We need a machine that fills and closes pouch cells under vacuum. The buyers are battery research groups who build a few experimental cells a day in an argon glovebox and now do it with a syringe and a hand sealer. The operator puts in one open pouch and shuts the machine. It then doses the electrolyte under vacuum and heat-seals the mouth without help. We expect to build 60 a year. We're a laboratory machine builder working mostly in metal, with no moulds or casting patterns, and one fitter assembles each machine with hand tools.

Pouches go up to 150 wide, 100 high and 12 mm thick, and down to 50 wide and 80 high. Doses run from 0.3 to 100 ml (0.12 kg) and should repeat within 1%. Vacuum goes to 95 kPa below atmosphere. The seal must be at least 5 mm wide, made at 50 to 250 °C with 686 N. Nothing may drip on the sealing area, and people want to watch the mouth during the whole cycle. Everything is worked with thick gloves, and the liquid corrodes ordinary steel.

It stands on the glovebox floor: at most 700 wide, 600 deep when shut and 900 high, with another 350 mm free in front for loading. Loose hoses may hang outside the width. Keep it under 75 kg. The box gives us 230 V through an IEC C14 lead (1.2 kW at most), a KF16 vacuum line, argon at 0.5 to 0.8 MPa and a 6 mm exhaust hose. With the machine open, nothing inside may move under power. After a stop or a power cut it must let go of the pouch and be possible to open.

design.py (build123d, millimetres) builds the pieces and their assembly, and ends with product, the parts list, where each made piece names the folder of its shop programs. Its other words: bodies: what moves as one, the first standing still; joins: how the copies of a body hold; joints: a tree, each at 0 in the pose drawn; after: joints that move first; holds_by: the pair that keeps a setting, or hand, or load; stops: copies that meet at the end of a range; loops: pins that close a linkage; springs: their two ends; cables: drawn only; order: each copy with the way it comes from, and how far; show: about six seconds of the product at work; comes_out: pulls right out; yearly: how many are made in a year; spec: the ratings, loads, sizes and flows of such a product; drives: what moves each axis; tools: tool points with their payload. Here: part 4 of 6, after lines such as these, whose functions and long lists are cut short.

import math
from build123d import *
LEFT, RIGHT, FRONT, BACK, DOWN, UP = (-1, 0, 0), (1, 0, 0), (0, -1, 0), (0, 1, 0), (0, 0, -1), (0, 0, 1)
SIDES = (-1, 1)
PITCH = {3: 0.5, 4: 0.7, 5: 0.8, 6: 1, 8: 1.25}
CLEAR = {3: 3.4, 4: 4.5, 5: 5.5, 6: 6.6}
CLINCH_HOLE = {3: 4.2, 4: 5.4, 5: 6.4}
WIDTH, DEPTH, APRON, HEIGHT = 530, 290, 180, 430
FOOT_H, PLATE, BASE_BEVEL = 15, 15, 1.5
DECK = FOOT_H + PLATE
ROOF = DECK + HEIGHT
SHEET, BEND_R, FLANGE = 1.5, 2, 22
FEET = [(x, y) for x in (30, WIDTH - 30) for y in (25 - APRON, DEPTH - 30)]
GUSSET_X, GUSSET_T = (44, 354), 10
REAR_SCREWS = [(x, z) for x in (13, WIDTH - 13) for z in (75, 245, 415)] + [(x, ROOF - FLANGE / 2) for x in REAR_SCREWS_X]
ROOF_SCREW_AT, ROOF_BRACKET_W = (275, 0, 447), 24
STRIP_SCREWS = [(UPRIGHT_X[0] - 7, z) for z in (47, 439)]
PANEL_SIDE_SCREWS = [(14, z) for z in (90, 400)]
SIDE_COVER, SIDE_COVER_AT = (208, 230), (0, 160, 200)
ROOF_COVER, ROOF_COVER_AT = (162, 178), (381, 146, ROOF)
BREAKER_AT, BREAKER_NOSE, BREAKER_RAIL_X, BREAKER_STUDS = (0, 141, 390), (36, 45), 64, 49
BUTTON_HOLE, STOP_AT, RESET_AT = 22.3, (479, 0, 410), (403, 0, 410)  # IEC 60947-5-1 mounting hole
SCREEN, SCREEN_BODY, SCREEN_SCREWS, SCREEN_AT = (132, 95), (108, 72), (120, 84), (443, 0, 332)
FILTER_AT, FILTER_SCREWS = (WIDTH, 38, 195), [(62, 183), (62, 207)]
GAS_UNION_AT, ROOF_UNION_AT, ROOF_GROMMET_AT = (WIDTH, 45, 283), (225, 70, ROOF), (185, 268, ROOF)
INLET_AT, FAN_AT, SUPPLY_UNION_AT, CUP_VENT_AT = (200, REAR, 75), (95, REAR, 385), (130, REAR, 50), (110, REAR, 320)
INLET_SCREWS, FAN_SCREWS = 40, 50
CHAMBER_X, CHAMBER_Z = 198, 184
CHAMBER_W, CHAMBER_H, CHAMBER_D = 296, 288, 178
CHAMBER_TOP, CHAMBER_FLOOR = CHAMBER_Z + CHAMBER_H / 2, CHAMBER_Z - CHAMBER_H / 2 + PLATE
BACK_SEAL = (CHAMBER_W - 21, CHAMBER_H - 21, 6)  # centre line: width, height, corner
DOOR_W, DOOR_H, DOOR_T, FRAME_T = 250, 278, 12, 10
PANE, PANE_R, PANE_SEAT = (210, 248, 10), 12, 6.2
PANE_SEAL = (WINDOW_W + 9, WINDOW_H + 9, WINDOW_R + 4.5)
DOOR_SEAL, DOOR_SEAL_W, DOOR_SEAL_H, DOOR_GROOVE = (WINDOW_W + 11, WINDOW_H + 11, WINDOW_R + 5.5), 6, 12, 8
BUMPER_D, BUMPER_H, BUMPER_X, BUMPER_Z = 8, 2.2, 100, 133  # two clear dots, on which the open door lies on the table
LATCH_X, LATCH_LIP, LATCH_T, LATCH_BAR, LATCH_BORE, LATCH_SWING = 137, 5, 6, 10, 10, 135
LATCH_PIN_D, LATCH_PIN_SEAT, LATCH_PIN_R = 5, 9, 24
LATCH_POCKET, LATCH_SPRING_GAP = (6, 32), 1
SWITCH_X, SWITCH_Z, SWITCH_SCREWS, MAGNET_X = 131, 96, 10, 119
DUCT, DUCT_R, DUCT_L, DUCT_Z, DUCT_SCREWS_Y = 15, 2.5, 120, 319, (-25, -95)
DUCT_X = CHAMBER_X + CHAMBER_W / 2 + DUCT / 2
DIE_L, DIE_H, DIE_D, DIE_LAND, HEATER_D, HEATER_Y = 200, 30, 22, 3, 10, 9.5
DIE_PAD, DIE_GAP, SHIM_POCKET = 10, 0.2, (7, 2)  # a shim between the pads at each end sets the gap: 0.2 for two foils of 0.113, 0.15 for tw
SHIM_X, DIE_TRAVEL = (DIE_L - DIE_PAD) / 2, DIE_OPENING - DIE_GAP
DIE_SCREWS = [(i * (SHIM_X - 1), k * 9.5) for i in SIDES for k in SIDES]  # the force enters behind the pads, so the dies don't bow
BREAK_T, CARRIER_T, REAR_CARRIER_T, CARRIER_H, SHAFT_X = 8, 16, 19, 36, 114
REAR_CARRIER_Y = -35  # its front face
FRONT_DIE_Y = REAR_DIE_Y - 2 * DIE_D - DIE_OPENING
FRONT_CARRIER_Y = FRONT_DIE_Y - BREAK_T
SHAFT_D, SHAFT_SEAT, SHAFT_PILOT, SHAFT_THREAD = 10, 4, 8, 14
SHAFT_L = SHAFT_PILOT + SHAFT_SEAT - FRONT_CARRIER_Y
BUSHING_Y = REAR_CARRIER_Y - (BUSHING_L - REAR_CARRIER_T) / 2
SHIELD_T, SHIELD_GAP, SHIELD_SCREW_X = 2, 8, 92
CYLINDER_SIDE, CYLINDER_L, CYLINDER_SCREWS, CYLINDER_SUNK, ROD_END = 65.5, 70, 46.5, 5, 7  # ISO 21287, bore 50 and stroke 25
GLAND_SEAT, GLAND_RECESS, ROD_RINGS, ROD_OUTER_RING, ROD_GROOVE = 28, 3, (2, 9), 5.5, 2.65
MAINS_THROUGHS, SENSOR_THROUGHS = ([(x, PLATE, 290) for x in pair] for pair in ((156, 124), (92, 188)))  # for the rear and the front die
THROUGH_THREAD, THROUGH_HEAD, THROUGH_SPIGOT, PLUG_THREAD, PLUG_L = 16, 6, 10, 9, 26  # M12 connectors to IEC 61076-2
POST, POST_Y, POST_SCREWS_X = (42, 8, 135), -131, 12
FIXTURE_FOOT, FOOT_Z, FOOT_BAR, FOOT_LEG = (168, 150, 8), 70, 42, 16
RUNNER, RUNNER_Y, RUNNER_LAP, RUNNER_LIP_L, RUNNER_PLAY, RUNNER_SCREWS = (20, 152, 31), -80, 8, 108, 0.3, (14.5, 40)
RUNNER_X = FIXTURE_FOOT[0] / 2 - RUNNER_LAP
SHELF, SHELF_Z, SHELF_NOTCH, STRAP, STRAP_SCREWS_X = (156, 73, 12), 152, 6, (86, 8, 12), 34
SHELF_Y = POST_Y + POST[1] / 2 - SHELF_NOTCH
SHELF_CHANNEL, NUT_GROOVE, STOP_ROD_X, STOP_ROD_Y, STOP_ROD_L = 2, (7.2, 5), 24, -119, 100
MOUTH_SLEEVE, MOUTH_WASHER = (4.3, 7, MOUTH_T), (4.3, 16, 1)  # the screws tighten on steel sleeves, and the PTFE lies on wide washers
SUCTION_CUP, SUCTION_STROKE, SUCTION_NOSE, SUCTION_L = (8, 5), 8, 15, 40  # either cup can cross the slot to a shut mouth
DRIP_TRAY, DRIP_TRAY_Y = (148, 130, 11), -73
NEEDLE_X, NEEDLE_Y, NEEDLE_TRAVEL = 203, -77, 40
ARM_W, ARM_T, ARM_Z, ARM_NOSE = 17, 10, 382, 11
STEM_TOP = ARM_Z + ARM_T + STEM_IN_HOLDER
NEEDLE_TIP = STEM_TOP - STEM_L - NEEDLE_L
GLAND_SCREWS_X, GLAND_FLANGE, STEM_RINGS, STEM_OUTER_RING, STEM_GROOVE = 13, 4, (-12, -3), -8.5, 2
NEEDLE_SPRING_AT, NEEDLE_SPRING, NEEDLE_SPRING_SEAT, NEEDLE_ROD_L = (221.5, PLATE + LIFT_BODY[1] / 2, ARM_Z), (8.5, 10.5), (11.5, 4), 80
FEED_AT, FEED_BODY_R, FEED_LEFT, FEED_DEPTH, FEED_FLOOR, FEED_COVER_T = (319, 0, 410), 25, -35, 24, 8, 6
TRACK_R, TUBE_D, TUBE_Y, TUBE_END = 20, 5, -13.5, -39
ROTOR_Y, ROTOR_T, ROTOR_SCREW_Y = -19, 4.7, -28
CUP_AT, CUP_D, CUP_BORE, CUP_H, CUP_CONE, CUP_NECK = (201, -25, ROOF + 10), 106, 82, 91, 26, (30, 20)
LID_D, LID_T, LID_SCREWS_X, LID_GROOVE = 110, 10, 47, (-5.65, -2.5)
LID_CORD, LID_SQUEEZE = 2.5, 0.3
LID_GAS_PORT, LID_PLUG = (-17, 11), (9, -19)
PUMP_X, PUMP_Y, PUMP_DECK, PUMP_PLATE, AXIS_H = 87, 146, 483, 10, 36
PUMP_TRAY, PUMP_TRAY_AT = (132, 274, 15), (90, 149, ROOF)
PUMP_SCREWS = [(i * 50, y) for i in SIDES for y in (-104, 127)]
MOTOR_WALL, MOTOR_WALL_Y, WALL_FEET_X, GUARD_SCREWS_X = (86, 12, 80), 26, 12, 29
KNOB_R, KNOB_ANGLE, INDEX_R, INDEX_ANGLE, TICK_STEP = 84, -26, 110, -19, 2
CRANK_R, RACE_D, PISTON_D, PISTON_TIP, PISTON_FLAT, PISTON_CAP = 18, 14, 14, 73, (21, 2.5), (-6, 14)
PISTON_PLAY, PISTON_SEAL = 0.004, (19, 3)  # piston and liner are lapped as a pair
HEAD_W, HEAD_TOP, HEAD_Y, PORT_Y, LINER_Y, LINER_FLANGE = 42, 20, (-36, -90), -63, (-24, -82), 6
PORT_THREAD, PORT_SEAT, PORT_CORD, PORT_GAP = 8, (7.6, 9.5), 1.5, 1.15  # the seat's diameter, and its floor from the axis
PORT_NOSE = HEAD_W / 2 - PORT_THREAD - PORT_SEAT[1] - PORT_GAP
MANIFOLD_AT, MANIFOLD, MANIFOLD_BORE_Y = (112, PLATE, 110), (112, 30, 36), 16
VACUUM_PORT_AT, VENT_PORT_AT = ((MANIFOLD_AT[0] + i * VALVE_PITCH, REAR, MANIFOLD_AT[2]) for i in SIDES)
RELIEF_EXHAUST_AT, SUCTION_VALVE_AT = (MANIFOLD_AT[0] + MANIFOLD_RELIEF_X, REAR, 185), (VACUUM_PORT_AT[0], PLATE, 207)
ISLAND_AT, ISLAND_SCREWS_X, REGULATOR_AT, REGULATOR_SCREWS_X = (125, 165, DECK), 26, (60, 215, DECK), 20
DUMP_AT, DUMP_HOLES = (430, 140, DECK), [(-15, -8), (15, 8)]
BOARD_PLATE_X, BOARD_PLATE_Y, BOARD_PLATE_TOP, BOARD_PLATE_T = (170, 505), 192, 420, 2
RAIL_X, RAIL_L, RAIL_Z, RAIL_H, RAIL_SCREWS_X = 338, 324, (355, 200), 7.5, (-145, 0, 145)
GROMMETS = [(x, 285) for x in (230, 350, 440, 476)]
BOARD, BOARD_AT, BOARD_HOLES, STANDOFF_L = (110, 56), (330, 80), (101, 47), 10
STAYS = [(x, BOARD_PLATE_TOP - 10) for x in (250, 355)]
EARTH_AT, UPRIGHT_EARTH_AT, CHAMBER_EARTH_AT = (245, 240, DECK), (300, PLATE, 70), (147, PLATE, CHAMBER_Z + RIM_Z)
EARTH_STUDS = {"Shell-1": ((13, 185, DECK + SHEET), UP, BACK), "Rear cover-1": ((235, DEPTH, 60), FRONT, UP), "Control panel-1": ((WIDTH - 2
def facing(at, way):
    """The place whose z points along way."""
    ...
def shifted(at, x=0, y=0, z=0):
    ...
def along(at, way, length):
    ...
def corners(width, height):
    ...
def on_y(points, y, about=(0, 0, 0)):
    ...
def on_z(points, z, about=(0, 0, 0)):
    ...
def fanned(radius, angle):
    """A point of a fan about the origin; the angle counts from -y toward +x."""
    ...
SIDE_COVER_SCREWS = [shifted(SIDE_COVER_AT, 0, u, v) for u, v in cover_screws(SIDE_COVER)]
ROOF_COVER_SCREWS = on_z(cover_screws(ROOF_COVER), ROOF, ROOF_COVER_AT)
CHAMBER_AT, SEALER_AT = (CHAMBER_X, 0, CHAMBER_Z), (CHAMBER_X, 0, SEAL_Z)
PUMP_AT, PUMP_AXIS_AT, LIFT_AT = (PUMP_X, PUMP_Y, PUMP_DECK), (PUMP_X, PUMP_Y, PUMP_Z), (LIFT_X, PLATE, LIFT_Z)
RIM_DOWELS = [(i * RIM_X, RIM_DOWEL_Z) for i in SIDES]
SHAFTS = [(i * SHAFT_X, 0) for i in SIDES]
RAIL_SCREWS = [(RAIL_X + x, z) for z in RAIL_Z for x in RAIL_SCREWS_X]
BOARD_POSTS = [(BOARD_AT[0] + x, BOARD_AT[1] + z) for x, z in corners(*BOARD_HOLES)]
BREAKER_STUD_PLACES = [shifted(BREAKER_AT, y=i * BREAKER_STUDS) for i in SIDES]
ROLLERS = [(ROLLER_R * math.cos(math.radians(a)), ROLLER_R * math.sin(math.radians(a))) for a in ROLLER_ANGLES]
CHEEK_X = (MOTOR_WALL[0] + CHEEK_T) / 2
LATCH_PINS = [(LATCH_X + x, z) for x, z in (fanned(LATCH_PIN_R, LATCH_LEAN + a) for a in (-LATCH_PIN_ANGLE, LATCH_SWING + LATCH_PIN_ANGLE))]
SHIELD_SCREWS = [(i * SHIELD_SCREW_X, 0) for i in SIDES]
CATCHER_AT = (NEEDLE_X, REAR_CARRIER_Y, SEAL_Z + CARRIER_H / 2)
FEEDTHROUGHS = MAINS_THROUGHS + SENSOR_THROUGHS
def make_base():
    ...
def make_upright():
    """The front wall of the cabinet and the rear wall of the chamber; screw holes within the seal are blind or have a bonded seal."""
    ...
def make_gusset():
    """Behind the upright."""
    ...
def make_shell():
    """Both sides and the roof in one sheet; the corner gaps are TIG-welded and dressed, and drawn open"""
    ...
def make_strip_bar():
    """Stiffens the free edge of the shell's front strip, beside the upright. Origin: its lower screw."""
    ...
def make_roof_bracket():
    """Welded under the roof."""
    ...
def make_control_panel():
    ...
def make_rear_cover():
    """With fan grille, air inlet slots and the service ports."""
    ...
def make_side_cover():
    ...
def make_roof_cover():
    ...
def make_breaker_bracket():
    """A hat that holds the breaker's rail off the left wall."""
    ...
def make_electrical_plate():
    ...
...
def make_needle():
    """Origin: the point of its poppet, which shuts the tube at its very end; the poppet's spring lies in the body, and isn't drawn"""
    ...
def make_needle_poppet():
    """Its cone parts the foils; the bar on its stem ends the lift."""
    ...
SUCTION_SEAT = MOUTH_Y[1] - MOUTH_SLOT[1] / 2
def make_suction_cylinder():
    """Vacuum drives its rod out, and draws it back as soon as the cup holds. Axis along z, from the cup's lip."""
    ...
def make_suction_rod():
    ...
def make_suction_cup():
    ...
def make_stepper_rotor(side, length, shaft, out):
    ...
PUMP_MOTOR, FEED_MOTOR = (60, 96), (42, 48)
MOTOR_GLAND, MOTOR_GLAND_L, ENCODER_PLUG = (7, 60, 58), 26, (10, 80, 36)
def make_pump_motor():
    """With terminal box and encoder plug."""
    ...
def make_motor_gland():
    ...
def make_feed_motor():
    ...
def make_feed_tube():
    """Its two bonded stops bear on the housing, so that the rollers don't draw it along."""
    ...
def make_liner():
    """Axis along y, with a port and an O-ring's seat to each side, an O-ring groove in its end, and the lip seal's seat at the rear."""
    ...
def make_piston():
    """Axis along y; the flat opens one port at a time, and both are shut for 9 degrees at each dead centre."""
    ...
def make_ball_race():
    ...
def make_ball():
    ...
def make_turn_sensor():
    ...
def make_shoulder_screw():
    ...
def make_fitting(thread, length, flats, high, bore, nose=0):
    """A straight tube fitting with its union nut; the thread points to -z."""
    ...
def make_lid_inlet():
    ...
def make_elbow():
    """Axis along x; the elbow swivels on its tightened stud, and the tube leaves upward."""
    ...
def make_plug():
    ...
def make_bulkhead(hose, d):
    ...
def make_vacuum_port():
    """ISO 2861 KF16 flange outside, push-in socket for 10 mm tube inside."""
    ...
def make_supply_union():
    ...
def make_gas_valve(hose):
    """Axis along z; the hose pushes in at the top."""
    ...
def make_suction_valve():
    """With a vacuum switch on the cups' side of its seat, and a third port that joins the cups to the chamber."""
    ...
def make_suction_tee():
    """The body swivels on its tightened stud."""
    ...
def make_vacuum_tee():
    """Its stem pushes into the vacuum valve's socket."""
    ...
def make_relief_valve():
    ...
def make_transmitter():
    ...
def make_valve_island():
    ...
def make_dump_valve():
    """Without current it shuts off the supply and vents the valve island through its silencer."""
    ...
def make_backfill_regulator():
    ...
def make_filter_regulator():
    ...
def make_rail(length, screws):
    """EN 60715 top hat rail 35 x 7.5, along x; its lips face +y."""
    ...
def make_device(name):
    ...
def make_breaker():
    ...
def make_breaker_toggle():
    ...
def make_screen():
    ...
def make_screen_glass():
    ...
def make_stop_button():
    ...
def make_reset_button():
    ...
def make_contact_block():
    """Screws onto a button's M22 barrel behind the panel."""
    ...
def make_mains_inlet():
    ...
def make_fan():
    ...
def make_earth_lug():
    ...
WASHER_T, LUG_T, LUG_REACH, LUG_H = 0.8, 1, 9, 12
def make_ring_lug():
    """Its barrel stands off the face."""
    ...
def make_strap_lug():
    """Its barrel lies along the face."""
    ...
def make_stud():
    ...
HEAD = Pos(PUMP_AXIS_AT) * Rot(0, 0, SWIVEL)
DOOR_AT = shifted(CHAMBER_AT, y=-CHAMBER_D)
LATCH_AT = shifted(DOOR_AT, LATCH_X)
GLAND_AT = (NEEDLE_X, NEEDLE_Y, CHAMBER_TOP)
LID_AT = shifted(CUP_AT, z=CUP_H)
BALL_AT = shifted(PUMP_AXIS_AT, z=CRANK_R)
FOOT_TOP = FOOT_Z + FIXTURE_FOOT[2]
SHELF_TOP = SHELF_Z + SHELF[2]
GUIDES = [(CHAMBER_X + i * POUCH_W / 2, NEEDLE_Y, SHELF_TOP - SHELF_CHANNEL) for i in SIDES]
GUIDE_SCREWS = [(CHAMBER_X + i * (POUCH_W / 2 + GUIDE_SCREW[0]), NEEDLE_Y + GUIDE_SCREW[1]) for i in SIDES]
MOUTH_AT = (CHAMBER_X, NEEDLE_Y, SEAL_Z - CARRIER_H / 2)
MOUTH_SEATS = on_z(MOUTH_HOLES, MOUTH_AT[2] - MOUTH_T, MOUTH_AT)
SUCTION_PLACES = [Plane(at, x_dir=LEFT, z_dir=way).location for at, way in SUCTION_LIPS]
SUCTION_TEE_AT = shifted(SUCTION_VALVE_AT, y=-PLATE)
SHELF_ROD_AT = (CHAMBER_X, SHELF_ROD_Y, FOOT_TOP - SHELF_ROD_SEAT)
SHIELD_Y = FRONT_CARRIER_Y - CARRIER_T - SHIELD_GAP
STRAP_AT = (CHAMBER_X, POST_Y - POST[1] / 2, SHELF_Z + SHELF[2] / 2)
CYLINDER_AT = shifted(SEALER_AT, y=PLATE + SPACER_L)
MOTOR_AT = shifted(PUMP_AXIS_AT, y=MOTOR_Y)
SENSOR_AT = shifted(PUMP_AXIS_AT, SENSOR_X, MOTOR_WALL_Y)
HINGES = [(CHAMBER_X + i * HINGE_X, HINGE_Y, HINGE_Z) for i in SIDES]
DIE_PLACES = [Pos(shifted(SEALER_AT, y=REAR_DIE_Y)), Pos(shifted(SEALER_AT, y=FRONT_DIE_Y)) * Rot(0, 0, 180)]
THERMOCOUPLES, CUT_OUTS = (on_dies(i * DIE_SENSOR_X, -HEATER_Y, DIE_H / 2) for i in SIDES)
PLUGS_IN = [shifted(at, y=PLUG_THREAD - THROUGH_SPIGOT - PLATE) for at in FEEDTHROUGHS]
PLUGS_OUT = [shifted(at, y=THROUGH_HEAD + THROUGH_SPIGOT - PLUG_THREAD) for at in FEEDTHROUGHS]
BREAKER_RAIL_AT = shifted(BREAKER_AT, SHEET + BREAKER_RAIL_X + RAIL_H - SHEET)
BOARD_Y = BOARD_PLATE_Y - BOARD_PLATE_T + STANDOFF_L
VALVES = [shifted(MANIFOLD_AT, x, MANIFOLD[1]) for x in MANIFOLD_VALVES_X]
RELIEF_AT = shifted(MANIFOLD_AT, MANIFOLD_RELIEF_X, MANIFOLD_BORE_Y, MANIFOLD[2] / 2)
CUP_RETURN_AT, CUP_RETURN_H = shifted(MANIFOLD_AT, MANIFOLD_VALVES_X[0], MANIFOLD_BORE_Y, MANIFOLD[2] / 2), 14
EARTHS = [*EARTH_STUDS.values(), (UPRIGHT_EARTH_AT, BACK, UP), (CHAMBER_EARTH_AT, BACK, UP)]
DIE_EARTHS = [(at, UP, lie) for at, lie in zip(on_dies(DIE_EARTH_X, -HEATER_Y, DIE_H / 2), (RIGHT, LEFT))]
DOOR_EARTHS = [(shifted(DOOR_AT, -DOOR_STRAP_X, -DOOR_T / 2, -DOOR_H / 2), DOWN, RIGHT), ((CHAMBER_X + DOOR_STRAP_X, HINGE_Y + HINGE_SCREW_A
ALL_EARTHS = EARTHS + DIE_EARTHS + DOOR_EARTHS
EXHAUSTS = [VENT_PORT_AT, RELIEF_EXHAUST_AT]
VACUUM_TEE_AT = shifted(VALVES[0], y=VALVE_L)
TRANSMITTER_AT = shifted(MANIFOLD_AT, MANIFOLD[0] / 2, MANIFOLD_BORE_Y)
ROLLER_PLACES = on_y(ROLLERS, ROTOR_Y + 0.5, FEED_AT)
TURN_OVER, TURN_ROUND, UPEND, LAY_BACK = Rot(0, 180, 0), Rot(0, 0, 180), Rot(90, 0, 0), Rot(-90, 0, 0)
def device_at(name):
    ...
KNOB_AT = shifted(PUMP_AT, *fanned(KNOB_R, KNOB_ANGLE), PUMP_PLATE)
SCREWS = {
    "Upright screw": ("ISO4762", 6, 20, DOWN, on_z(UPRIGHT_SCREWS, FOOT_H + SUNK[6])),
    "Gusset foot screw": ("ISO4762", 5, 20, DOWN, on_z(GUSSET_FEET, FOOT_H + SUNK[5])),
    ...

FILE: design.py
# Each set of clinch nuts: its sheet, thread, the side that it is pressed in from, and where it bears
CLINCH_NUTS = {
    "Roof nut": ("Roof bracket-1", 5, BACK, [shifted(ROOF_SCREW_AT, y=PLATE + SHEET)]),
    "Rear cover nut": ("Shell-1", 4, FRONT, on_y(REAR_SCREWS, DEPTH - SHEET)),
    "Side cover nut": ("Shell-1", 3, RIGHT, [shifted(at, SHEET) for at in SIDE_COVER_SCREWS]),
    "Roof cover nut": ("Shell-1", 3, DOWN, [shifted(at, z=-SHEET) for at in ROOF_COVER_SCREWS]),
    "Pump nut": ("Shell-1", 4, DOWN, on_z(PUMP_SCREWS, ROOF - SHEET, PUMP_AT)),
    "Filter nut": ("Shell-1", 4, LEFT, [(WIDTH - SHEET, y, z) for y, z in FILTER_SCREWS]),
    "Panel nut": ("Control panel-1", 4, LEFT, [(WIDTH - 2 * SHEET, y, z) for y, z in PANEL_SIDE_SCREWS]),
    "Inlet nut": ("Rear cover-1", 3, FRONT, [shifted(INLET_AT, i * INLET_SCREWS / 2, -SHEET) for i in SIDES]),
    "Union nut": ("Rear cover-1", 4, FRONT, [shifted(SUPPLY_UNION_AT, 0, -SHEET, 14)]),
    "Breaker rail nut": ("Breaker bracket-1", 4, RIGHT, [shifted(BREAKER_RAIL_AT, SHEET, i * 14) for i in SIDES]),
    "Rail nut": ("Electrical plate-1", 4, FRONT, on_y(RAIL_SCREWS, BOARD_PLATE_Y - BOARD_PLATE_T)),
}


def placed(piece, places, way=UP):
    return [facing(at, way) * piece for at in places]


def lugs(lug, earths):
    return [Plane(along(at, way, WASHER_T), x_dir=lie, z_dir=way).location * lug for at, way, lie in earths]


def screws(name):
    standard, d, length, way, places = SCREWS[name]
    return placed(make_screw(standard, d, length), places, way)


def clinch_nuts(name):
    _, d, way, places = CLINCH_NUTS[name]
    return placed(make_clinch_nut(d), places, way)


if __name__ == "__main__":
    gusset, side, die, runner, cheek = make_gusset(), make_chamber_side(), make_die(), make_runner(), make_pump_cheek()
    hinge_frame, hinge_leaf, heater, valve, bulkhead = make_hinge_frame(), make_hinge_leaf(), make_heater(), make_gas_valve(6), make_bulkhead(4, 12)
    pane_seal, bulkhead_nut, contact_block, relay = make_cord_seal(PANE_SEAL, 2.5), make_nut(12), make_contact_block(), make_device("Relay 1")
    pane_y = DOOR_AT[1] - DOOR_T + PANE_SEAT - 0.2
    rail, circlip, heat_break = make_rail(RAIL_L, RAIL_SCREWS_X), make_circlip(), make_ring(CLEAR[4], 10, BREAK_T)
    feedthrough, through_plug, die_shim = make_feedthrough(), make_through_plug(), make_ring(3.2, DIE_PAD, DIE_GAP)
    suction_cylinder, suction_rod, suction_cup = make_suction_cylinder(), make_suction_rod(), make_suction_cup()
    earth_washer, ring_lug, earth_stud, earth_nut = make_ring(4.3, 8, WASHER_T), make_ring_lug(), make_stud(), make_nut(4)
    assembly = Compound(children=[
        Pos(0, 0, 0) * make_base(),  # Base-1
        *placed(make_foot(), on_z(FEET, FOOT_H)),  # Foot
        Pos(0, 0, 0) * make_upright(),  # Upright-1
        *[Pos(x, PLATE, DECK) * gusset for x in GUSSET_X],  # Gusset
        Pos(0, 0, 0) * make_shell(),  # Shell-1
        Pos(on_y(STRIP_SCREWS, SHEET)[0]) * make_strip_bar(),  # Strip bar-1
        Pos(ROOF_SCREW_AT[0], PLATE, ROOF - SHEET) * make_roof_bracket(),  # Roof bracket-1
        Pos(0, 0, 0) * make_control_panel(),  # Control panel-1
        Pos(0, 0, 0) * make_rear_cover(),  # Rear cover-1
        Plane(shifted(SIDE_COVER_AT, -SHEET), x_dir=BACK, z_dir=RIGHT).location * make_side_cover(),  # Side cover-1
        Pos(ROOF_COVER_AT) * make_roof_cover(),  # Roof cover-1
        Pos(shifted(BREAKER_AT, SHEET)) * make_breaker_bracket(),  # Breaker bracket-1
        *placed(make_stud(), BREAKER_STUD_PLACES, RIGHT),  # Breaker stud
        *placed(make_nut(4), [shifted(at, 2 * SHEET) for at in BREAKER_STUD_PLACES], RIGHT),  # Breaker nut
        Pos(BREAKER_RAIL_AT) * Rot(0, 0, 90) * make_rail(50, (-14, 14)),  # Breaker rail-1
        Pos(shifted(BREAKER_RAIL_AT, -RAIL_H)) * Rot(0, 0, 90) * make_breaker(),  # Breaker-1
        Pos(shifted(BREAKER_AT, -12)) * Rot(0, 0, 90) * make_breaker_toggle(),  # Breaker toggle-1
        Pos(SCREEN_AT) * make_screen(),  # Touch screen-1

        Pos(shifted(SCREEN_AT, y=-8)) * make_screen_glass(),  # Screen glass-1
        facing(STOP_AT, FRONT) * make_ring(BUTTON_HOLE, 60, 3),  # Stop disc-1
        facing(shifted(STOP_AT, y=-3), FRONT) * make_stop_button(),  # Stop button-1
        facing(RESET_AT, FRONT) * make_reset_button(),  # Reset button-1
        *placed(contact_block, [shifted(at, y=SHEET) for at in (STOP_AT, RESET_AT)], BACK),  # Contact block
        Pos(INLET_AT) * make_mains_inlet(),  # Mains inlet-1
        Pos(shifted(FAN_AT, y=-SHEET)) * make_fan(),  # Fan-1
        facing(VACUUM_PORT_AT, BACK) * make_vacuum_port(),  # Vacuum port-1
        facing(shifted(VACUUM_PORT_AT, y=-SHEET), FRONT) * make_nut(20),  # Vacuum port nut-1
        Pos(SUPPLY_UNION_AT) * make_supply_union(),  # Supply union-1
        Pos(FILTER_AT) * make_filter_regulator(),  # Filter regulator-1
        facing(GAS_UNION_AT, RIGHT) * bulkhead,  # Bulkhead union-1
        facing(ROOF_UNION_AT, UP) * bulkhead,  # Bulkhead union-2
        facing(CUP_VENT_AT, BACK) * bulkhead,  # Bulkhead union-3
        facing(shifted(GAS_UNION_AT, -SHEET), LEFT) * bulkhead_nut,  # Bulkhead nut-1
        facing(shifted(ROOF_UNION_AT, z=-SHEET), DOWN) * bulkhead_nut,  # Bulkhead nut-2
        facing(shifted(CUP_VENT_AT, y=-SHEET), FRONT) * bulkhead_nut,  # Bulkhead nut-3
        *placed(make_bulkhead(6, 14), EXHAUSTS, BACK),  # Exhaust union
        *placed(make_nut(14), [shifted(at, y=-SHEET) for at in EXHAUSTS], FRONT),  # Exhaust nut
        Pos(shifted(ROOF_GROMMET_AT, z=-SHEET)) * make_roof_grommet(),  # Roof grommet-1

        Pos(0, 0, 0) * make_electrical_plate(),  # Electrical plate-1
        *[Pos(RAIL_X, BOARD_PLATE_Y, z) * rail for z in RAIL_Z],  # Rail
        *placed(make_grommet(BOARD_PLATE_T), on_y(GROMMETS, BOARD_PLATE_Y), FRONT),  # Grommet
        Pos(device_at("PLC")) * make_device("PLC"),  # PLC-1
        Pos(device_at("Thermocouple module")) * make_device("Thermocouple module"),  # Thermocouple module-1
        Pos(device_at("Power supply")) * make_device("Power supply"),  # Power supply-1
        Pos(device_at("Terminals")) * make_device("Terminals"),  # Terminals-1
        Pos(device_at("Contactor")) * make_device("Contactor"),  # Contactor-1
        *[Pos(device_at(name)) * relay for name in ("Relay 1", "Relay 2")],  # Heater relay
        Pos(device_at("Pump driver")) * make_device("Pump driver"),  # Pump driver-1
        Pos(device_at("Feed driver")) * make_device("Feed driver"),  # Feed driver-1
        Pos(device_at("Safety relay")) * make_device("Safety relay"),  # Safety relay-1
        *placed(make_ring(3, CLINCH_HOLE[3], STANDOFF_L), on_y(BOARD_POSTS, BOARD_Y - STANDOFF_L), BACK),  # Standoff
        Plane((BOARD_AT[0], BOARD_Y, BOARD_AT[1]), x_dir=LEFT, z_dir=BACK).location * make_valve_board(),  # Valve board-1
        *placed(make_stay(), on_y(STAYS, PLATE), BACK),  # Stay
        Pos(shifted(EARTH_AT, z=WASHER_T)) * make_earth_lug(),  # Earth lug-1
        *[facing(at, way) * earth_washer for at, way, _ in [*ALL_EARTHS, (EARTH_AT, UP, None)]],  # Earth washer
        *lugs(ring_lug, EARTHS),  # Ring lug
        *lugs(ring_lug, DIE_EARTHS),  # Die lug
        *lugs(make_strap_lug(), DOOR_EARTHS),  # Strap lug
        *[facing(along(at, way, -SHEET), way) * earth_stud for at, way, _ in EARTH_STUDS.values()],  # Earth stud
        *[facing(along(at, way, WASHER_T + LUG_T), way) * earth_nut for at, way, _ in EARTH_STUDS.values()],  # Earth nut

        Pos(MANIFOLD_AT) * make_gas_manifold(),  # Gas manifold-1
        facing(shifted(MANIFOLD_AT, y=0.75), BACK) * make_o_ring(12, 2),  # Manifold ring-1
        Pos(VALVES[0]) * LAY_BACK * make_gas_valve(10),  # Vacuum valve-1
        Pos(VALVES[1]) * LAY_BACK * valve,  # Gas valve-1
        Pos(VALVES[2]) * LAY_BACK * valve,  # Vent valve-1
        Pos(VACUUM_TEE_AT) * LAY_BACK * make_vacuum_tee(),  # Vacuum tee-1
        Pos(SUCTION_VALVE_AT) * LAY_BACK * make_suction_valve(),  # Suction valve-1
        Pos(SUCTION_TEE_AT) * UPEND * make_suction_tee(),  # Suction tee-1
        facing(TRANSMITTER_AT, RIGHT) * make_transmitter(),  # Transmitter-1
        Pos(RELIEF_AT) * make_relief_valve(),  # Relief valve-1
        Pos(CUP_RETURN_AT) * make_fitting(5, 5, 9, CUP_RETURN_H, 2.5),  # Manifold fitting-1
        Pos(DUMP_AT) * make_dump_valve(),  # Dump valve-1
        Pos(ISLAND_AT) * make_valve_island(),  # Valve island-1
        Pos(REGULATOR_AT) * make_backfill_regulator(),  # Backfill regulator-1

        Pos(DOOR_AT) * make_chamber_front(),  # Chamber front-1
        Pos(shifted(CHAMBER_AT, (PLATE - CHAMBER_W) / 2)) * TURN_OVER * side,  # Chamber side-1
        Pos(shifted(CHAMBER_AT, (CHAMBER_W - PLATE) / 2)) * side,  # Chamber side-2
        Pos(CHAMBER_X, 0, CHAMBER_TOP) * make_chamber_roof(),  # Chamber roof-1
        Pos(CHAMBER_X, 0, CHAMBER_FLOOR) * make_chamber_floor(),  # Chamber floor-1
        *placed(make_pin(4, 16), on_y(RIM_DOWELS, -10, CHAMBER_AT), BACK),  # Chamber dowel
        Pos(shifted(CHAMBER_AT, y=1.15)) * make_cord_seal(BACK_SEAL, 3),  # Chamber seal-1
        Pos(shifted(DOOR_AT, y=(DOOR_GROOVE + DOOR_SEAL_H) / 2)) * make_door_seal(),  # Door seal-1
        Pos(DOOR_AT) * make_door(),  # Door-1
        Pos(shifted(DOOR_AT, y=-DOOR_T)) * make_window_frame(),  # Window frame-1
        *placed(make_door_bumper(), [shifted(DOOR_AT, i * BUMPER_X, -DOOR_T - FRAME_T, BUMPER_Z) for i in SIDES], FRONT),  # Door bumper
        Pos(CHAMBER_X, pane_y, CHAMBER_Z) * make_pane(),  # Pane-1
        *[Pos(CHAMBER_X, y, CHAMBER_Z) * pane_seal for y in (pane_y + 0.95, pane_y - PANE[2] - 0.95)],  # Pane seal
        *[Pos(at) * hinge_frame for at in HINGES],  # Hinge frame
        *[Pos(at) * hinge_leaf for at in HINGES],  # Hinge leaf
        facing(shifted(DOOR_AT, MAGNET_X, 0.1 - DOOR_T, SWITCH_Z), BACK) * turned_piece([(0, 0), (6, 0), (6, 3), (0, 3)]),  # Door magnet-1
        Pos(shifted(DOOR_AT, SWITCH_X, 0, SWITCH_Z)) * make_door_switch(),  # Door switch-1
        Pos(shifted(LATCH_AT, y=-LATCH_LIP)) * UPEND * make_latch(),  # Latch-1
        facing(LATCH_AT, FRONT) * make_latch_sleeve(),  # Latch sleeve-1
        facing(shifted(LATCH_AT, y=-LATCH_COLLAR), FRONT) * make_ring(10.3, 16, LATCH_SPRING_GAP),  # Latch spring-1
        facing(shifted(LATCH_AT, y=-LATCH_SLEEVE_L), FRONT) * make_ring(5.3, 15, 2),  # Latch washer-1
        *placed(make_pin(LATCH_PIN_D, 20), on_y(LATCH_PINS, DOOR_AT[1] + LATCH_PIN_SEAT, DOOR_AT), FRONT),  # Latch pin
        Pos(DUCT_X, 0, DUCT_Z) * make_lead_duct(),  # Lead duct-1
        *[Pos(DUCT_X, y, DUCT_Z) * make_duct_bush() for y in (0, 5 - DUCT_L)],  # Duct bush
        facing((DUCT_X, PLATE, DUCT_Z), BACK) * make_lead_bush(),  # Lead bush-1

        *placed(make_shaft(), on_y(SHAFTS, SHAFT_PILOT, SEALER_AT), FRONT),  # Guide shaft
        *placed(make_ring(6.7, 11, 1), on_y(SHAFTS, PLATE, SEALER_AT), BACK),  # Shaft seal
        *placed(make_bushing(), on_y(SHAFTS, BUSHING_Y, SEALER_AT), BACK),  # Ball bushing
        *placed(circlip, [at for z in CIRCLIPS for at in on_y(SHAFTS, BUSHING_Y + z + (CIRCLIP_GROOVE - CIRCLIP_T) / 2, SEALER_AT)], BACK),  # Circlip
        Pos(shifted(SEALER_AT, y=REAR_CARRIER_Y)) * make_rear_carrier(),  # Rear carrier-1
        Pos(CATCHER_AT) * make_drip_catcher(),  # Drip catcher-1
        *placed(make_return_spring(), on_y(SHAFTS, BUSHING_Y, SEALER_AT), FRONT),  # Return spring
        Pos(shifted(SEALER_AT, y=FRONT_CARRIER_Y)) * make_front_carrier(),  # Front carrier-1
        *placed(make_ring(6.4, 12, 1.6), on_y(SHAFTS, FRONT_CARRIER_Y - CARRIER_T, SEALER_AT), FRONT),  # Shaft washer
        *placed(make_ring(CLEAR[4], 10, SHIELD_GAP), on_y(SHIELD_SCREWS, SHIELD_Y, SEALER_AT), BACK),  # Shield spacer
        Pos(shifted(SEALER_AT, y=SHIELD_Y)) * make_heat_shield(),  # Heat shield-1
        Pos(MOUTH_AT) * make_mouth_guide(),  # Mouth guide-1
        *placed(make_ring(*MOUTH_SLEEVE), MOUTH_SEATS),  # Mouth sleeve
        *placed(make_ring(*MOUTH_WASHER), MOUTH_SEATS, DOWN),  # Mouth washer
        *[place * suction_cylinder for place in SUCTION_PLACES],  # Suction cylinder
        *[place * suction_rod for place in SUCTION_PLACES],  # Suction rod
        *[place * suction_cup for place in SUCTION_PLACES],  # Suction cup
        *placed(heat_break, [at for y in (REAR_CARRIER_Y, FRONT_DIE_Y) for at in on_y(DIE_SCREWS, y, SEALER_AT)], FRONT),  # Heat break
        *[place * die for place in DIE_PLACES],  # Die
        *[place * Pos(SHIM_X, -DIE_D, 0) * UPEND * die_shim for place in DIE_PLACES],  # Die shim
        *[place * Pos(DIE_L / 2, -HEATER_Y, 0) * heater for place in DIE_PLACES],  # Heater
        *placed(make_thermocouple(), THERMOCOUPLES),  # Thermocouple
        *placed(make_cut_out(), CUT_OUTS),  # Thermal cut-out
        *placed(feedthrough, MAINS_THROUGHS, BACK),  # Feedthrough
        *placed(feedthrough, SENSOR_THROUGHS, BACK),  # Sensor feedthrough
        *placed(make_o_ring(17, 1.5), [shifted(at, y=0.575) for at in FEEDTHROUGHS], BACK),  # Feedthrough ring
        *placed(through_plug, PLUGS_IN[:2], FRONT),  # Die plug
        *placed(through_plug, PLUGS_IN[2:], FRONT),  # Thermocouple plug
        *placed(through_plug, PLUGS_OUT[:2], BACK),  # Relay plug
        *placed(through_plug, PLUGS_OUT[2:], BACK),  # Module plug
        facing(shifted(CYLINDER_AT, y=-ROD_END), FRONT) * make_push_rod(),  # Push rod-1
        facing(SEALER_AT, BACK) * make_rod_gland(),  # Rod gland-1
        *placed(make_o_ring(15.6, 2), [shifted(SEALER_AT, y=z + ROD_GROOVE / 2) for z in ROD_RINGS], BACK),  # Rod ring
        facing(shifted(SEALER_AT, y=ROD_OUTER_RING + ROD_GROOVE / 2), BACK) * make_o_ring(24.4, 2),  # Rod gland ring-1
        Pos(shifted(SEALER_AT, y=PLATE)) * make_cylinder_spacer(),  # Cylinder spacer-1
        Pos(CYLINDER_AT) * make_die_cylinder(),  # Die cylinder-1
        facing(CYLINDER_AT, BACK) * make_die_piston(),  # Die piston-1

        Pos(CHAMBER_X - RUNNER_X, RUNNER_Y, CHAMBER_FLOOR) * TURN_ROUND * runner,  # Runner-1
        Pos(CHAMBER_X + RUNNER_X, RUNNER_Y, CHAMBER_FLOOR) * runner,  # Runner-2
        Pos(CHAMBER_X, 0, FOOT_Z) * make_fixture_foot(),  # Fixture foot-1
        Pos(CHAMBER_X, POST_Y, FOOT_TOP) * make_post(),  # Post-1
        Pos(CHAMBER_X, SHELF_Y, SHELF_Z) * make_shelf(),  # Shelf-1
        Pos(SHELF_ROD_AT) * make_shelf_rod(),  # Shelf rod-1
        Pos(*SHELF_ROD_AT[:2], SHELF_Z) * make_shelf_bush(),  # Shelf bush-1
        Pos(STRAP_AT) * make_strap(),  # Strap-1
        Pos(CHAMBER_X + STOP_ROD_X, STOP_ROD_Y, MOUTH_AT[2]) * turned_piece([*shank(5, STOP_ROD_L), (0, 0)]),  # Stop rod-1
        Pos(CHAMBER_X + STOP_ROD_X, STOP_ROD_Y, SHELF_TOP) * make_nut(5),  # Stop nut-1
        Pos(GUIDES[0]) * make_left_pouch_guide(),  # Left pouch guide-1
        Pos(GUIDES[1]) * make_pouch_guide(),  # Pouch guide-1
        *placed(make_slot_nut(), on_z(GUIDE_SCREWS, SHELF_Z + NUT_GROOVE[1])),  # Guide nut
        Pos(CHAMBER_X, DRIP_TRAY_Y, CHAMBER_FLOOR) * make_drip_tray(),  # Drip tray-1

        Pos(LIFT_AT) * make_lift_body(),  # Lift cylinder-1
        Pos(LIFT_AT) * make_lift_slide(),  # Lift slide-1
        Pos(NEEDLE_X, NEEDLE_Y, ARM_Z) * make_needle_arm(),  # Needle arm-1
        facing(NEEDLE_SPRING_AT, DOWN) * make_needle_spring(),  # Needle spring-1
        Pos(shifted(NEEDLE_SPRING_AT, z=ARM_T)) * turned_piece([*shank(5, NEEDLE_ROD_L), (0, 0)]),  # Needle rod-1
        Pos(NEEDLE_X, NEEDLE_Y, STEM_TOP) * make_needle_stem(),  # Needle stem-1
        Pos(NEEDLE_X, NEEDLE_Y, ARM_Z + ARM_T) * make_needle_holder(),  # Needle holder-1
        Pos(NEEDLE_X, NEEDLE_Y, NEEDLE_TIP) * make_needle(),  # Needle-1
        Pos(NEEDLE_X, NEEDLE_Y, NEEDLE_TIP) * make_needle_poppet(),  # Needle poppet-1
        Pos(GLAND_AT) * make_needle_gland(),  # Needle gland-1
        *placed(make_o_ring(7.7, 1.5), [shifted(GLAND_AT, z=z + STEM_GROOVE / 2) for z in STEM_RINGS]),  # Stem ring
        Pos(shifted(GLAND_AT, z=STEM_OUTER_RING + STEM_GROOVE / 2)) * make_o_ring(15.3, 1.5),  # Needle gland ring-1

        Pos(shifted(FEED_AT, y=PLATE)) * make_feed_motor(),  # Feed motor-1
        Pos(shifted(FEED_AT, y=PLATE)) * make_stepper_rotor(*FEED_MOTOR, 5, 47),  # Feed motor shaft-1
        Pos(FEED_AT) * make_feed_housing(),  # Feed housing-1
        Pos(shifted(FEED_AT, y=TUBE_Y)) * make_feed_tube(),  # Feed tube-1
        Pos(shifted(FEED_AT, y=-FEED_FLOOR)) * make_tube_clip(),  # Tube clip-1
        Pos(shifted(FEED_AT, y=ROTOR_Y)) * UPEND * make_feed_rotor(),  # Feed rotor-1
        *placed(make_pin(3, 14), on_y(ROLLERS, ROTOR_Y - ROTOR_T, FEED_AT), BACK),  # Roller pin
        *placed(make_roller(), ROLLER_PLACES, BACK),  # Roller
        Pos(shifted(FEED_AT, y=-FEED_DEPTH)) * make_feed_cover(),  # Feed cover-1

        Pos(CUP_AT) * make_cup_holder(),  # Cup holder-1
        Pos(CUP_AT) * make_cup(),  # Cup-1
        Pos(LID_AT) * make_cup_lid(),  # Cup lid-1
        Pos(shifted(LID_AT, z=sum(LID_GROOVE) / 2)) * make_o_ring(77.5, LID_CORD),  # Lid ring-1
        Pos(shifted(LID_AT, z=LID_T)) * make_lid_inlet(),  # Lid inlet-1
        Pos(shifted(LID_AT, *LID_GAS_PORT, LID_T)) * make_fitting(6, 7, 13, 18, 2.5),  # Lid gas fitting-1
        Pos(shifted(LID_AT, *LID_PLUG, LID_T)) * make_plug(),  # Lid plug-1
        facing(shifted(CUP_AT, z=-CUP_NECK[1]), DOWN) * make_fitting(6, 7, 9, 10, 3),  # Cup outlet-1

        Pos(PUMP_TRAY_AT) * make_pump_tray(),  # Pump tray-1
        *placed(make_pump_spacer(), on_z(PUMP_SCREWS, ROOF + SHEET, PUMP_AT)),  # Pump spacer
        Pos(PUMP_AT) * make_pump_base(),  # Pump base-1
        Pos(shifted(PUMP_AT, y=MOTOR_WALL_Y)) * make_motor_wall(),  # Motor wall-1
        *[Pos(shifted(PUMP_AT, i * CHEEK_X, MOTOR_WALL_Y)) * cheek for i in SIDES],  # Pump cheek
        Pos(PUMP_AT) * make_pump_guard(),  # Pump guard-1
        Pos(MOTOR_AT) * make_pump_motor(),  # Pump motor-1
        facing(shifted(MOTOR_AT, *MOTOR_GLAND), BACK) * make_motor_gland(),  # Motor gland-1
        Pos(MOTOR_AT) * make_stepper_rotor(*PUMP_MOTOR, 10, 21),  # Pump motor shaft-1
        Pos(SENSOR_AT) * make_turn_sensor(),  # Turn sensor-1
        Pos(PUMP_AXIS_AT) * LAY_BACK * make_spindle(),  # Spindle-1
        Pos(BALL_AT) * make_ball_race(),  # Ball race-1
        Pos(BALL_AT) * make_ball(),  # Ball-1
        Pos(PUMP_AXIS_AT) * make_drive_pin(),  # Drive pin-1
        HEAD * UPEND * make_piston_cap(),  # Piston cap-1
        HEAD * make_piston(),  # Piston-1
        HEAD * make_liner(),  # Liner-1
        HEAD * Pos(0, LINER_Y[0], 0) * UPEND * make_ring(PISTON_D - 0.04, PISTON_SEAL[0] + 0.06, PISTON_SEAL[1]),  # Piston seal-1
        *[HEAD * facing((i * (PORT_SEAT[1] + PORT_GAP / 2), PORT_Y, 0), RIGHT) * make_o_ring(4.5, PORT_CORD) for i in SIDES],  # Port ring
        HEAD * Pos(0, LINER_Y[1] + 0.75, 0) * UPEND * make_o_ring(18, 2),  # Liner ring-1
        HEAD * make_pump_head(),  # Pump head-1
        HEAD * Pos(0, LINER_Y[1] - CAP_THREAD, 0) * UPEND * make_head_cap(),  # Head cap-1
        HEAD * facing((-HEAD_W / 2, PORT_Y, 0), LEFT) * make_fitting(10, PORT_THREAD, 14, 34, 4, PORT_NOSE),  # Pump inlet-1
        HEAD * Pos(HEAD_W / 2, PORT_Y, 0) * make_elbow(),  # Pump outlet-1
        HEAD * Pos(0, 0, -AXIS_H) * make_swivel_plate(),  # Swivel plate-1
        Pos(shifted(PUMP_AT, z=6)) * make_shoulder_screw(),  # Swivel screw-1
        Pos(KNOB_AT) * make_clamp_knob(),  # Clamp knob-1
        Pos(shifted(PUMP_AT, *fanned(INDEX_R, INDEX_ANGLE))) * make_index_pin(),  # Index pin-1

        *screws("Upright screw"),  # Upright screw
        *screws("Gusset foot screw"),  # Gusset foot screw
        *screws("Gusset screw"),  # Gusset screw
        *screws("Shell screw"),  # Shell screw
        *screws("Roof screw"),  # Roof screw
        *screws("Panel screw"),  # Panel screw
        *screws("Strip screw"),  # Strip screw
        *screws("Panel side screw"),  # Panel side screw
        *screws("Rear cover screw"),  # Rear cover screw
        *screws("Rear foot screw"),  # Rear foot screw
        *screws("Side cover screw"),  # Side cover screw
        *screws("Roof cover screw"),  # Roof cover screw
        *screws("Screen screw"),  # Screen screw
        *screws("Fan screw"),  # Fan screw
        *screws("Inlet screw"),  # Inlet screw
        *screws("Union screw"),  # Union screw
        *screws("Filter screw"),  # Filter screw
        *screws("Breaker rail screw"),  # Breaker rail screw
        *screws("Plate screw"),  # Plate screw
        *screws("Rail screw"),  # Rail screw
        *screws("Board screw"),  # Board screw
        *screws("Stay screw"),  # Stay screw
        *screws("Earth screw"),  # Earth screw
        *screws("Upright earth screw"),  # Upright earth screw
        *screws("Die earth screw"),  # Die earth screw
        *screws("Chamber earth screw"),  # Chamber earth screw
        *screws("Door earth screw"),  # Door earth screw
        *screws("Island screw"),  # Island screw
        *screws("Dump valve screw"),  # Dump valve screw
        *screws("Regulator screw"),  # Regulator screw
        *screws("Manifold screw"),  # Manifold screw
        *screws("Chamber screw"),  # Chamber screw
        *screws("Window screw"),  # Window screw
        *screws("Door hinge screw"),  # Door hinge screw
        *screws("Chamber hinge screw"),  # Chamber hinge screw
        *screws("Latch screw"),  # Latch screw
        *screws("Switch screw"),  # Switch screw
        *screws("Duct screw"),  # Duct screw
        *screws("Cylinder screw"),  # Cylinder screw
        *screws("Push rod screw"),  # Push rod screw
        *screws("Rear die screw"),  # Rear die screw
        *screws("Front die screw"),  # Front die screw
        *screws("Heater screw"),  # Heater screw
        *screws("Rear shim screw"),  # Rear shim screw
        *screws("Front shim screw"),  # Front shim screw
        *screws("Catcher screw"),  # Catcher screw
        *screws("Shield screw"),  # Shield screw
        *screws("Shaft screw"),  # Shaft screw
        *screws("Shaft root screw"),  # Shaft root screw
        *screws("Mouth screw"),  # Mouth screw
        *screws("Runner screw"),  # Runner screw

        *screws("Drawer screw"),  # Drawer screw
        *screws("Post screw"),  # Post screw
        *screws("Shelf rod screw"),  # Shelf rod screw
        *screws("Strap screw"),  # Strap screw
        *screws("Guide screw"),  # Guide screw
        *screws("Gland screw"),  # Gland screw
        *screws("Lift screw"),  # Lift screw
        *screws("Arm screw"),  # Arm screw
        *screws("Stem screw"),  # Stem screw
        *screws("Feed motor screw"),  # Feed motor screw
        *screws("Feed cover screw"),  # Feed cover screw
        *screws("Rotor screw"),  # Rotor screw
        *screws("Holder screw"),  # Holder screw
        *screws("Cup screw"),  # Cup screw
        *screws("Lid screw"),  # Lid screw
        *screws("Pump screw"),  # Pump screw
        *screws("Wall screw"),  # Wall screw
        *screws("Cheek foot screw"),  # Cheek foot screw
        *screws("Left cheek screw"),  # Left cheek screw
        *screws("Right cheek screw"),  # Right cheek screw
        *screws("Pump motor screw"),  # Pump motor screw
        *screws("Spindle screw"),  # Spindle screw
        *screws("Pin screw"),  # Pin screw
        *screws("Sensor screw"),  # Sensor screw
        *screws("Guard screw"),  # Guard screw
        *screws("Head screw"),  # Head screw
        *clinch_nuts("Roof nut"),  # Roof nut
        *clinch_nuts("Rear cover nut"),  # Rear cover nut
        *clinch_nuts("Side cover nut"),  # Side cover nut
        *clinch_nuts("Roof cover nut"),  # Roof cover nut
        *clinch_nuts("Pump nut"),  # Pump nut
        *clinch_nuts("Filter nut"),  # Filter nut
        *clinch_nuts("Panel nut"),  # Panel nut
        *clinch_nuts("Inlet nut"),  # Inlet nut
        *clinch_nuts("Union nut"),  # Union nut
        *clinch_nuts("Breaker rail nut"),  # Breaker rail nut
        *clinch_nuts("Rail nut"),  # Rail nut
    ])


# ---------------------------------------------------------------- the product

ALUMINIUM, STAINLESS, WETTED = "aluminium 6061-T6", "stainless steel 304", "stainless steel 316"
ANODISED, BRUSHED, WHITE, BLACK, GREY = "#c4c5c7 anodised aluminium", "stainless steel", "#e9ebe8 paint", "black plastic", "light grey plastic"
TEFLON, RUBBER = "white plastic", "black rubber"

MADE = {
    (ALUMINIUM, ANODISED): ["Base", "Upright", "Gusset", "Gas manifold", "Door", "Window frame", "Cylinder spacer", "Fixture foot", "Runner", "Post", "Shelf", "Strap", "Cup holder", "Strip bar"],
    ("aluminium 5052-H32", ANODISED): ["Heat shield"],
    (ALUMINIUM, WHITE): ["Chamber front", "Chamber side", "Chamber roof", "Chamber floor"],
    (ALUMINIUM, "black anodised aluminium"): ["Feed rotor"],
    (STAINLESS, BRUSHED): ["Shell", "Roof bracket", "Control panel", "Rear cover", "Side cover", "Roof cover", "Breaker bracket", "Stay", "Latch", "Lead duct", "Front carrier",
                           "Rear carrier", "Drip tray", "Needle arm", "Pump tray", "Pump spacer", "Pump base", "Motor wall", "Pump cheek", "Pump guard", "Swivel plate",
                           "Clamp knob", "Index pin", "Spindle", "Return spring", "Needle spring"],
    (WETTED, BRUSHED): ["Push rod", "Needle stem", "Cup", "Cup lid", "Piston cap", "Pump head", "Head cap"],
    ("stainless steel 420", "steel"): ["Drive pin"],
    ("galvanised steel DX51D", "zinc steel"): ["Electrical plate"],
    ("brass C360", "nickel"): ["Die"],
    ("phosphor bronze", "bronze"): ["Latch sleeve", "Shelf bush"],
    ("PTFE", TEFLON): ["Mouth guide", "Drip catcher", "Rod gland", "Needle gland", "Needle holder"],
    ("acetal (POM)", "white plastic"): ["Roller"],
    ("acetal (POM)", BLACK): ["Pouch guide", "Left pouch guide", "Feed housing"],
    ("acetal (POM)", "#2f86c8 plastic"): ["Tube clip"],
    ("acrylic", "clear"): ["Feed cover"],
    ("FR4", "green plastic"): ["Valve board"],
}


def thread(male, d, start, end, pitch=None):
    return {"male": male, "d": d, "pitch": pitch or PITCH[d], "from": start, "to": end}


def stud_thread(d, length, pitch=None, z=0):
    return thread(True, d, (0, 0, z), (0, 0, z - length), pitch)


def tapped_in(places, way, d, depth, pitch=None):
    return [thread(False, d, at, along(at, way, depth), pitch) for at in places]


def unit(name, finish, grams, material=None, *threads):
    return {"bought": name, "finish": finish, "grams": grams, **({"material": material} if material else {}), **({"threads": list(threads)} if threads else {})}


def o_ring(size):
    return {"bought": f"O-ring {size} EPDM", "finish": RUBBER, "material": "rubber EPDM"}


PUMP_MOTOR_NAME = "closed-loop stepper motor 60 mm, 3 N m, 24 V 3 A, with encoder and terminal box"
FEED_MOTOR_NAME = "stepper motor NEMA 17, 0.5 N m, 24 V 1.2 A, long shaft"
DIE_CYLINDER_NAME = "compact air cylinder ISO 21287, 50 x 25, with two reed switches and throttles"
LIFT_CYLINDER_NAME = "guided air cylinder 16 x 40 with two reed switches and throttles"
HINGE_NAME, BALL_NAME = "torque hinge 40 mm, 3 N m", "spherical plain bearing GEG4C, 4 x 14 x 7"
SUCTION_NAME = "vacuum lifting cylinder M10 x 1, bore 8, stroke 8, self-retracting, swivel port 4 mm, for 180 C"
NEEDLE_NAME = "anti-drip filling needle 4 x 45, M5, with a spring-loaded valve in its tip that opens at 110 kPa"
THROUGH_THREADS = [stud_thread(THROUGH_THREAD, PLATE, 1.5), stud_thread(12, THROUGH_SPIGOT, 1, -PLATE), stud_thread(12, THROUGH_SPIGOT, 1, THROUGH_HEAD + THROUGH_SPIGOT)]
PLUG_THREADS = tapped_in([(0, 0, 0)], UP, 12, PLUG_THREAD, 1)
CERAMIC_NAME = "alumina piston 14 mm and liner, lapped as a pair"
BREAKER_NAME, SCREEN_NAME = "circuit breaker 2-pole C10 230 V", "touch screen 4.3 inch 24 V 4 W"
FOR_STAINLESS = {"material": "age-hardened stainless steel A286", "finish": BRUSHED}  # clinch nuts and studs of the kind that is sold for 304 sheet

BOUGHT = {
    "Foot": unit("rubber foot 30 x 15 with M6 stud", RUBBER, 18, "rubber NBR", thread(True, 6, (0, 0, 0), (0, 0, 8))),
    "Breaker stud": {"bought": "STUD M4x10", **FOR_STAINLESS},
    "Breaker nut": {"bought": "ISO4032 M4"},
    "Breaker rail": unit("DIN rail 35 x 7.5 x 50", "zinc steel", 16),
    "Breaker": unit(BREAKER_NAME, "white plastic", 200),
    "Breaker toggle": unit(BREAKER_NAME, BLACK, 3),
    "Touch screen": unit(SCREEN_NAME, "#a9aaa9 plastic", 230, None, *tapped_in(on_y(corners(*SCREEN_SCREWS), 0), FRONT, 3, 7)),
    "Screen glass": unit(SCREEN_NAME, "#3f8fc0 plastic", 25),
    "Stop disc": unit("emergency stop legend disc 60 mm", "#f0dc28 plastic", 8),
    "Stop button": unit("emergency stop mushroom head 40 mm, turn to release", "#f0461e plastic", 35, None, stud_thread(22, 16, 1.5)),
    "Reset button": unit("lit push button head 22 mm", "#8e1018 plastic", 18, None, stud_thread(22, 16, 1.5)),
    "Contact block": unit("contact block with ring nut, 24 V 6 A", BLACK, 35, None, *tapped_in([(0, 0, 0)], UP, 22, 18, 1.5)),
    "Mains inlet": unit("IEC C14 inlet 250 V 10 A with fuse T6.3 A", BLACK, 25),
    "Fan": unit("fan 60 x 20, 24 V 2 W", BLACK, 55, None, *tapped_in(on_y(corners(FAN_SCREWS, FAN_SCREWS), 0), FRONT, 4, 20)),
    "Vacuum port": unit("KF16 bulkhead with push-in socket for 10 mm tube", BRUSHED, 75, STAINLESS, stud_thread(20, 12, 1.5)),
    "Vacuum port nut": unit("lock nut M20 x 1.5", BRUSHED, 10, STAINLESS, *tapped_in([(0, 0, 0)], UP, 20, 5, 1.5)),
    "Supply union": unit("hose union 8 mm with 100-mesh strainer and foot", TEFLON, 20),
    "Filter regulator": unit("filter regulator 0.1 to 0.85 MPa with bracket", BLACK, 190),
    "Bulkhead union": unit("push-in bulkhead union M12 x 1 for 4 mm tube", "nickel", 18, None, stud_thread(12, 18, 1)),
    "Bulkhead nut": unit("lock nut M12 x 1", "nickel", 4, None, *tapped_in([(0, 0, 0)], UP, 12, 4, 1)),
    "Exhaust union": unit("push-in bulkhead union M14 x 1 for 6 mm tube", BRUSHED, 24, WETTED, stud_thread(14, 18, 1)),
    "Exhaust nut": unit("lock nut M14 x 1", BRUSHED, 3, STAINLESS, *tapped_in([(0, 0, 0)], UP, 14, 4, 1)),
    "Roof grommet": unit("sealing grommet 28 for 1.5 mm, for cables of 6, 4 and 3 mm", RUBBER, 5, "rubber EPDM"),
    "Rail": unit("DIN rail 35 x 7.5 x 324", "zinc steel", 105),
    "Grommet": unit("grommet 28 x 22 for 2 mm", RUBBER, 3, "rubber EPDM"),
    "PLC": unit("PLC 16 in, 16 transistor out, 2 pulse axes, 24 V 8 W", GREY, 620),
    "Thermocouple module": unit("input module for 2 thermocouples and 0-5 V, 24 V 1 W", GREY, 200),
    "Power supply": unit("rail power supply 230 V to 24 V 150 W", "dark grey plastic", 310),
    "Terminals": unit("terminal block set, line, neutral and earth, 250 V 24 A", "grey plastic", 110),
    "Contactor": unit("contactor 4-pole 12 A, coil 24 V 3 W", GREY, 380),
    "Heater relay": unit("solid-state relay 230 V 10 A on heat sink", BLACK, 210),
    "Pump driver": unit("closed-loop stepper driver 24 V 5 A", BLACK, 280),
    "Feed driver": unit("stepper driver 24 V 2 A", BLACK, 230),
    "Safety relay": unit("two-channel safety relay for a guard switch, 24 V 2 W, contacts 6 A", "#e8c81c plastic", 160),
    "Standoff": {"bought": f"STANDOFF M3x{STANDOFF_L}"},
    "Earth lug": unit("earth lug, two-way", "tin", 4, "copper"),
    "Ring lug": unit("ring terminal M4, bent 90 degrees, for 1.5 mm2", "tin", 1.5, "copper"),
    "Die lug": unit("solid nickel ring terminal M4 for 480 C, bent 90 degrees, for 1.5 mm2", "nickel", 1.5),
    "Strap lug": unit("flat ring terminal M4 for 1.5 mm2", "tin", 1.2, "copper"),
    "Earth stud": {"bought": "STUD M4x10", **FOR_STAINLESS},
    "Earth nut": {"bought": "ISO4032 M4"},
    "Relief valve": unit("relief valve 12 kPa, tight under vacuum, M10 x 1, push-in outlet 6 mm", BRUSHED, 35, STAINLESS, stud_thread(10, 8, 1)),
    "Manifold ring": o_ring("12 x 2"),
    "Manifold fitting": unit("compression fitting M5, 4 mm", BRUSHED, 6, WETTED, stud_thread(5, 5)),
    "Vacuum valve": unit("2/2 solenoid valve for vacuum, M10 x 1, push-in 10 mm, 24 V 4 W", BLACK, 130, None, stud_thread(10, 7, 1)),
    "Gas valve": unit("2/2 solenoid valve for vacuum, M10 x 1, push-in 6 mm, 24 V 4 W", BLACK, 130, None, stud_thread(10, 7, 1)),
    "Vent valve": unit("2/2 solenoid valve for vacuum, normally open, M10 x 1, push-in 6 mm, 24 V 4 W", BLACK, 130, None, stud_thread(10, 7, 1)),
    "Suction valve": unit("3/2 solenoid valve for vacuum with vacuum switch, M10 x 1, push-in 6 mm, and 4 mm open without current, 24 V 4 W", BLACK, 145, None, stud_thread(10, 7, 1)),
    "Vacuum tee": unit("plug-in tee, stem 10 mm, push-in 10 and 6 mm", BLACK, 14),
    "Suction tee": unit("swivel run tee M10 x 1, two push-in 4 mm", BRUSHED, 20, WETTED, stud_thread(10, 7, 1)),
    "Suction cylinder": unit(SUCTION_NAME, BRUSHED, 22, STAINLESS, stud_thread(10, SUCTION_NOSE, 1, SUCTION_SEAT)),
    "Suction rod": unit(SUCTION_NAME, BRUSHED, 3, STAINLESS),
    "Suction cup": {"bought": "flat suction cup 8 mm, silicone, for 200 C", "finish": "#b8452f rubber", "material": "silicone"},
    "Transmitter": unit("pressure transmitter 0 to 230 kPa, M14 x 1.5, 24 V", BRUSHED, 110, None, stud_thread(14, 10, 1.5)),
    "Dump valve": unit("3/2 solenoid dump valve with silencer, push-in 4 mm in and 6 mm out, 24 V 3 W", BLACK, 150),
    "Valve island": unit("valve island with two 5/2 solenoid valves, 24 V 3 W", GREY, 380),
    "Backfill regulator": unit("low-pressure regulator 1 to 10 kPa", BLACK, 140),
    "Chamber dowel": {"bought": "ISO2338 4x16"},
    "Chamber seal": o_ring("338 x 3"),
    "Door seal": {"bought": f"soft closed-cell sponge ring, D section {DOOR_SEAL_W} x {DOOR_SEAL_H}, EPDM", "finish": RUBBER, "material": "foam"},
    "Pane": unit("toughened glass 210 x 248 x 10", "clear", 1300, "glass"),
    "Pane seal": o_ring("267 x 2.5"),
    "Hinge frame": unit(HINGE_NAME, BRUSHED, 32, STAINLESS),
    "Hinge leaf": unit(HINGE_NAME, BRUSHED, 24, STAINLESS),
    "Door bumper": {"bought": "clear self-adhesive bumper 8 x 2.2", "finish": "clear", "material": "TPU"},
    "Door magnet": {"bought": "MAGNET 6x3"},
    "Door switch": unit("magnetic safety switch, two channels, 24 V 0.1 A", BLACK, 6),
    "Latch spring": unit("wave spring washer 10.3 x 16 x 0.3, 1.8 high when free", BRUSHED, 0.3, "spring steel"),
    "Latch washer": unit("DIN7349 thick washer M5", BRUSHED, 2.4, STAINLESS),
    "Latch pin": {"bought": "ISO2338 5x20"},
    "Guide shaft": unit("hardened linear shaft 10 g6, both ends tapped M6, spanner flats", "chrome", 70, "stainless steel 420",
                        *tapped_in([(0, 0, 0)], UP, 6, SHAFT_THREAD), *tapped_in([(0, 0, SHAFT_L)], DOWN, 6, SHAFT_THREAD)),
    "Shaft seal": unit("bonded sealing washer M6, 6.7 x 11 x 1, with EPDM lip", BRUSHED, 0.4, STAINLESS),
    "Ball bushing": unit("linear ball bushing 10 x 19 x 29, all stainless steel, for 150 C", BRUSHED, 30),
    "Circlip": unit("DIN471 circlip 19 x 1.2, stainless", BRUSHED, 1.3, "stainless spring steel"),
    "Heat break": unit("steatite spacer 10 x 4.5 x 8, ends ground", "white ceramic", 1.4, "ceramic"),
    "Shield spacer": unit("PTFE spacer 10 x 4.5 x 8", TEFLON, 1.1, "PTFE"),
    "Die shim": unit("precision shim ring 3.2 x 10 x 0.2, sold in steps of 0.01", BRUSHED, 0.1, STAINLESS),
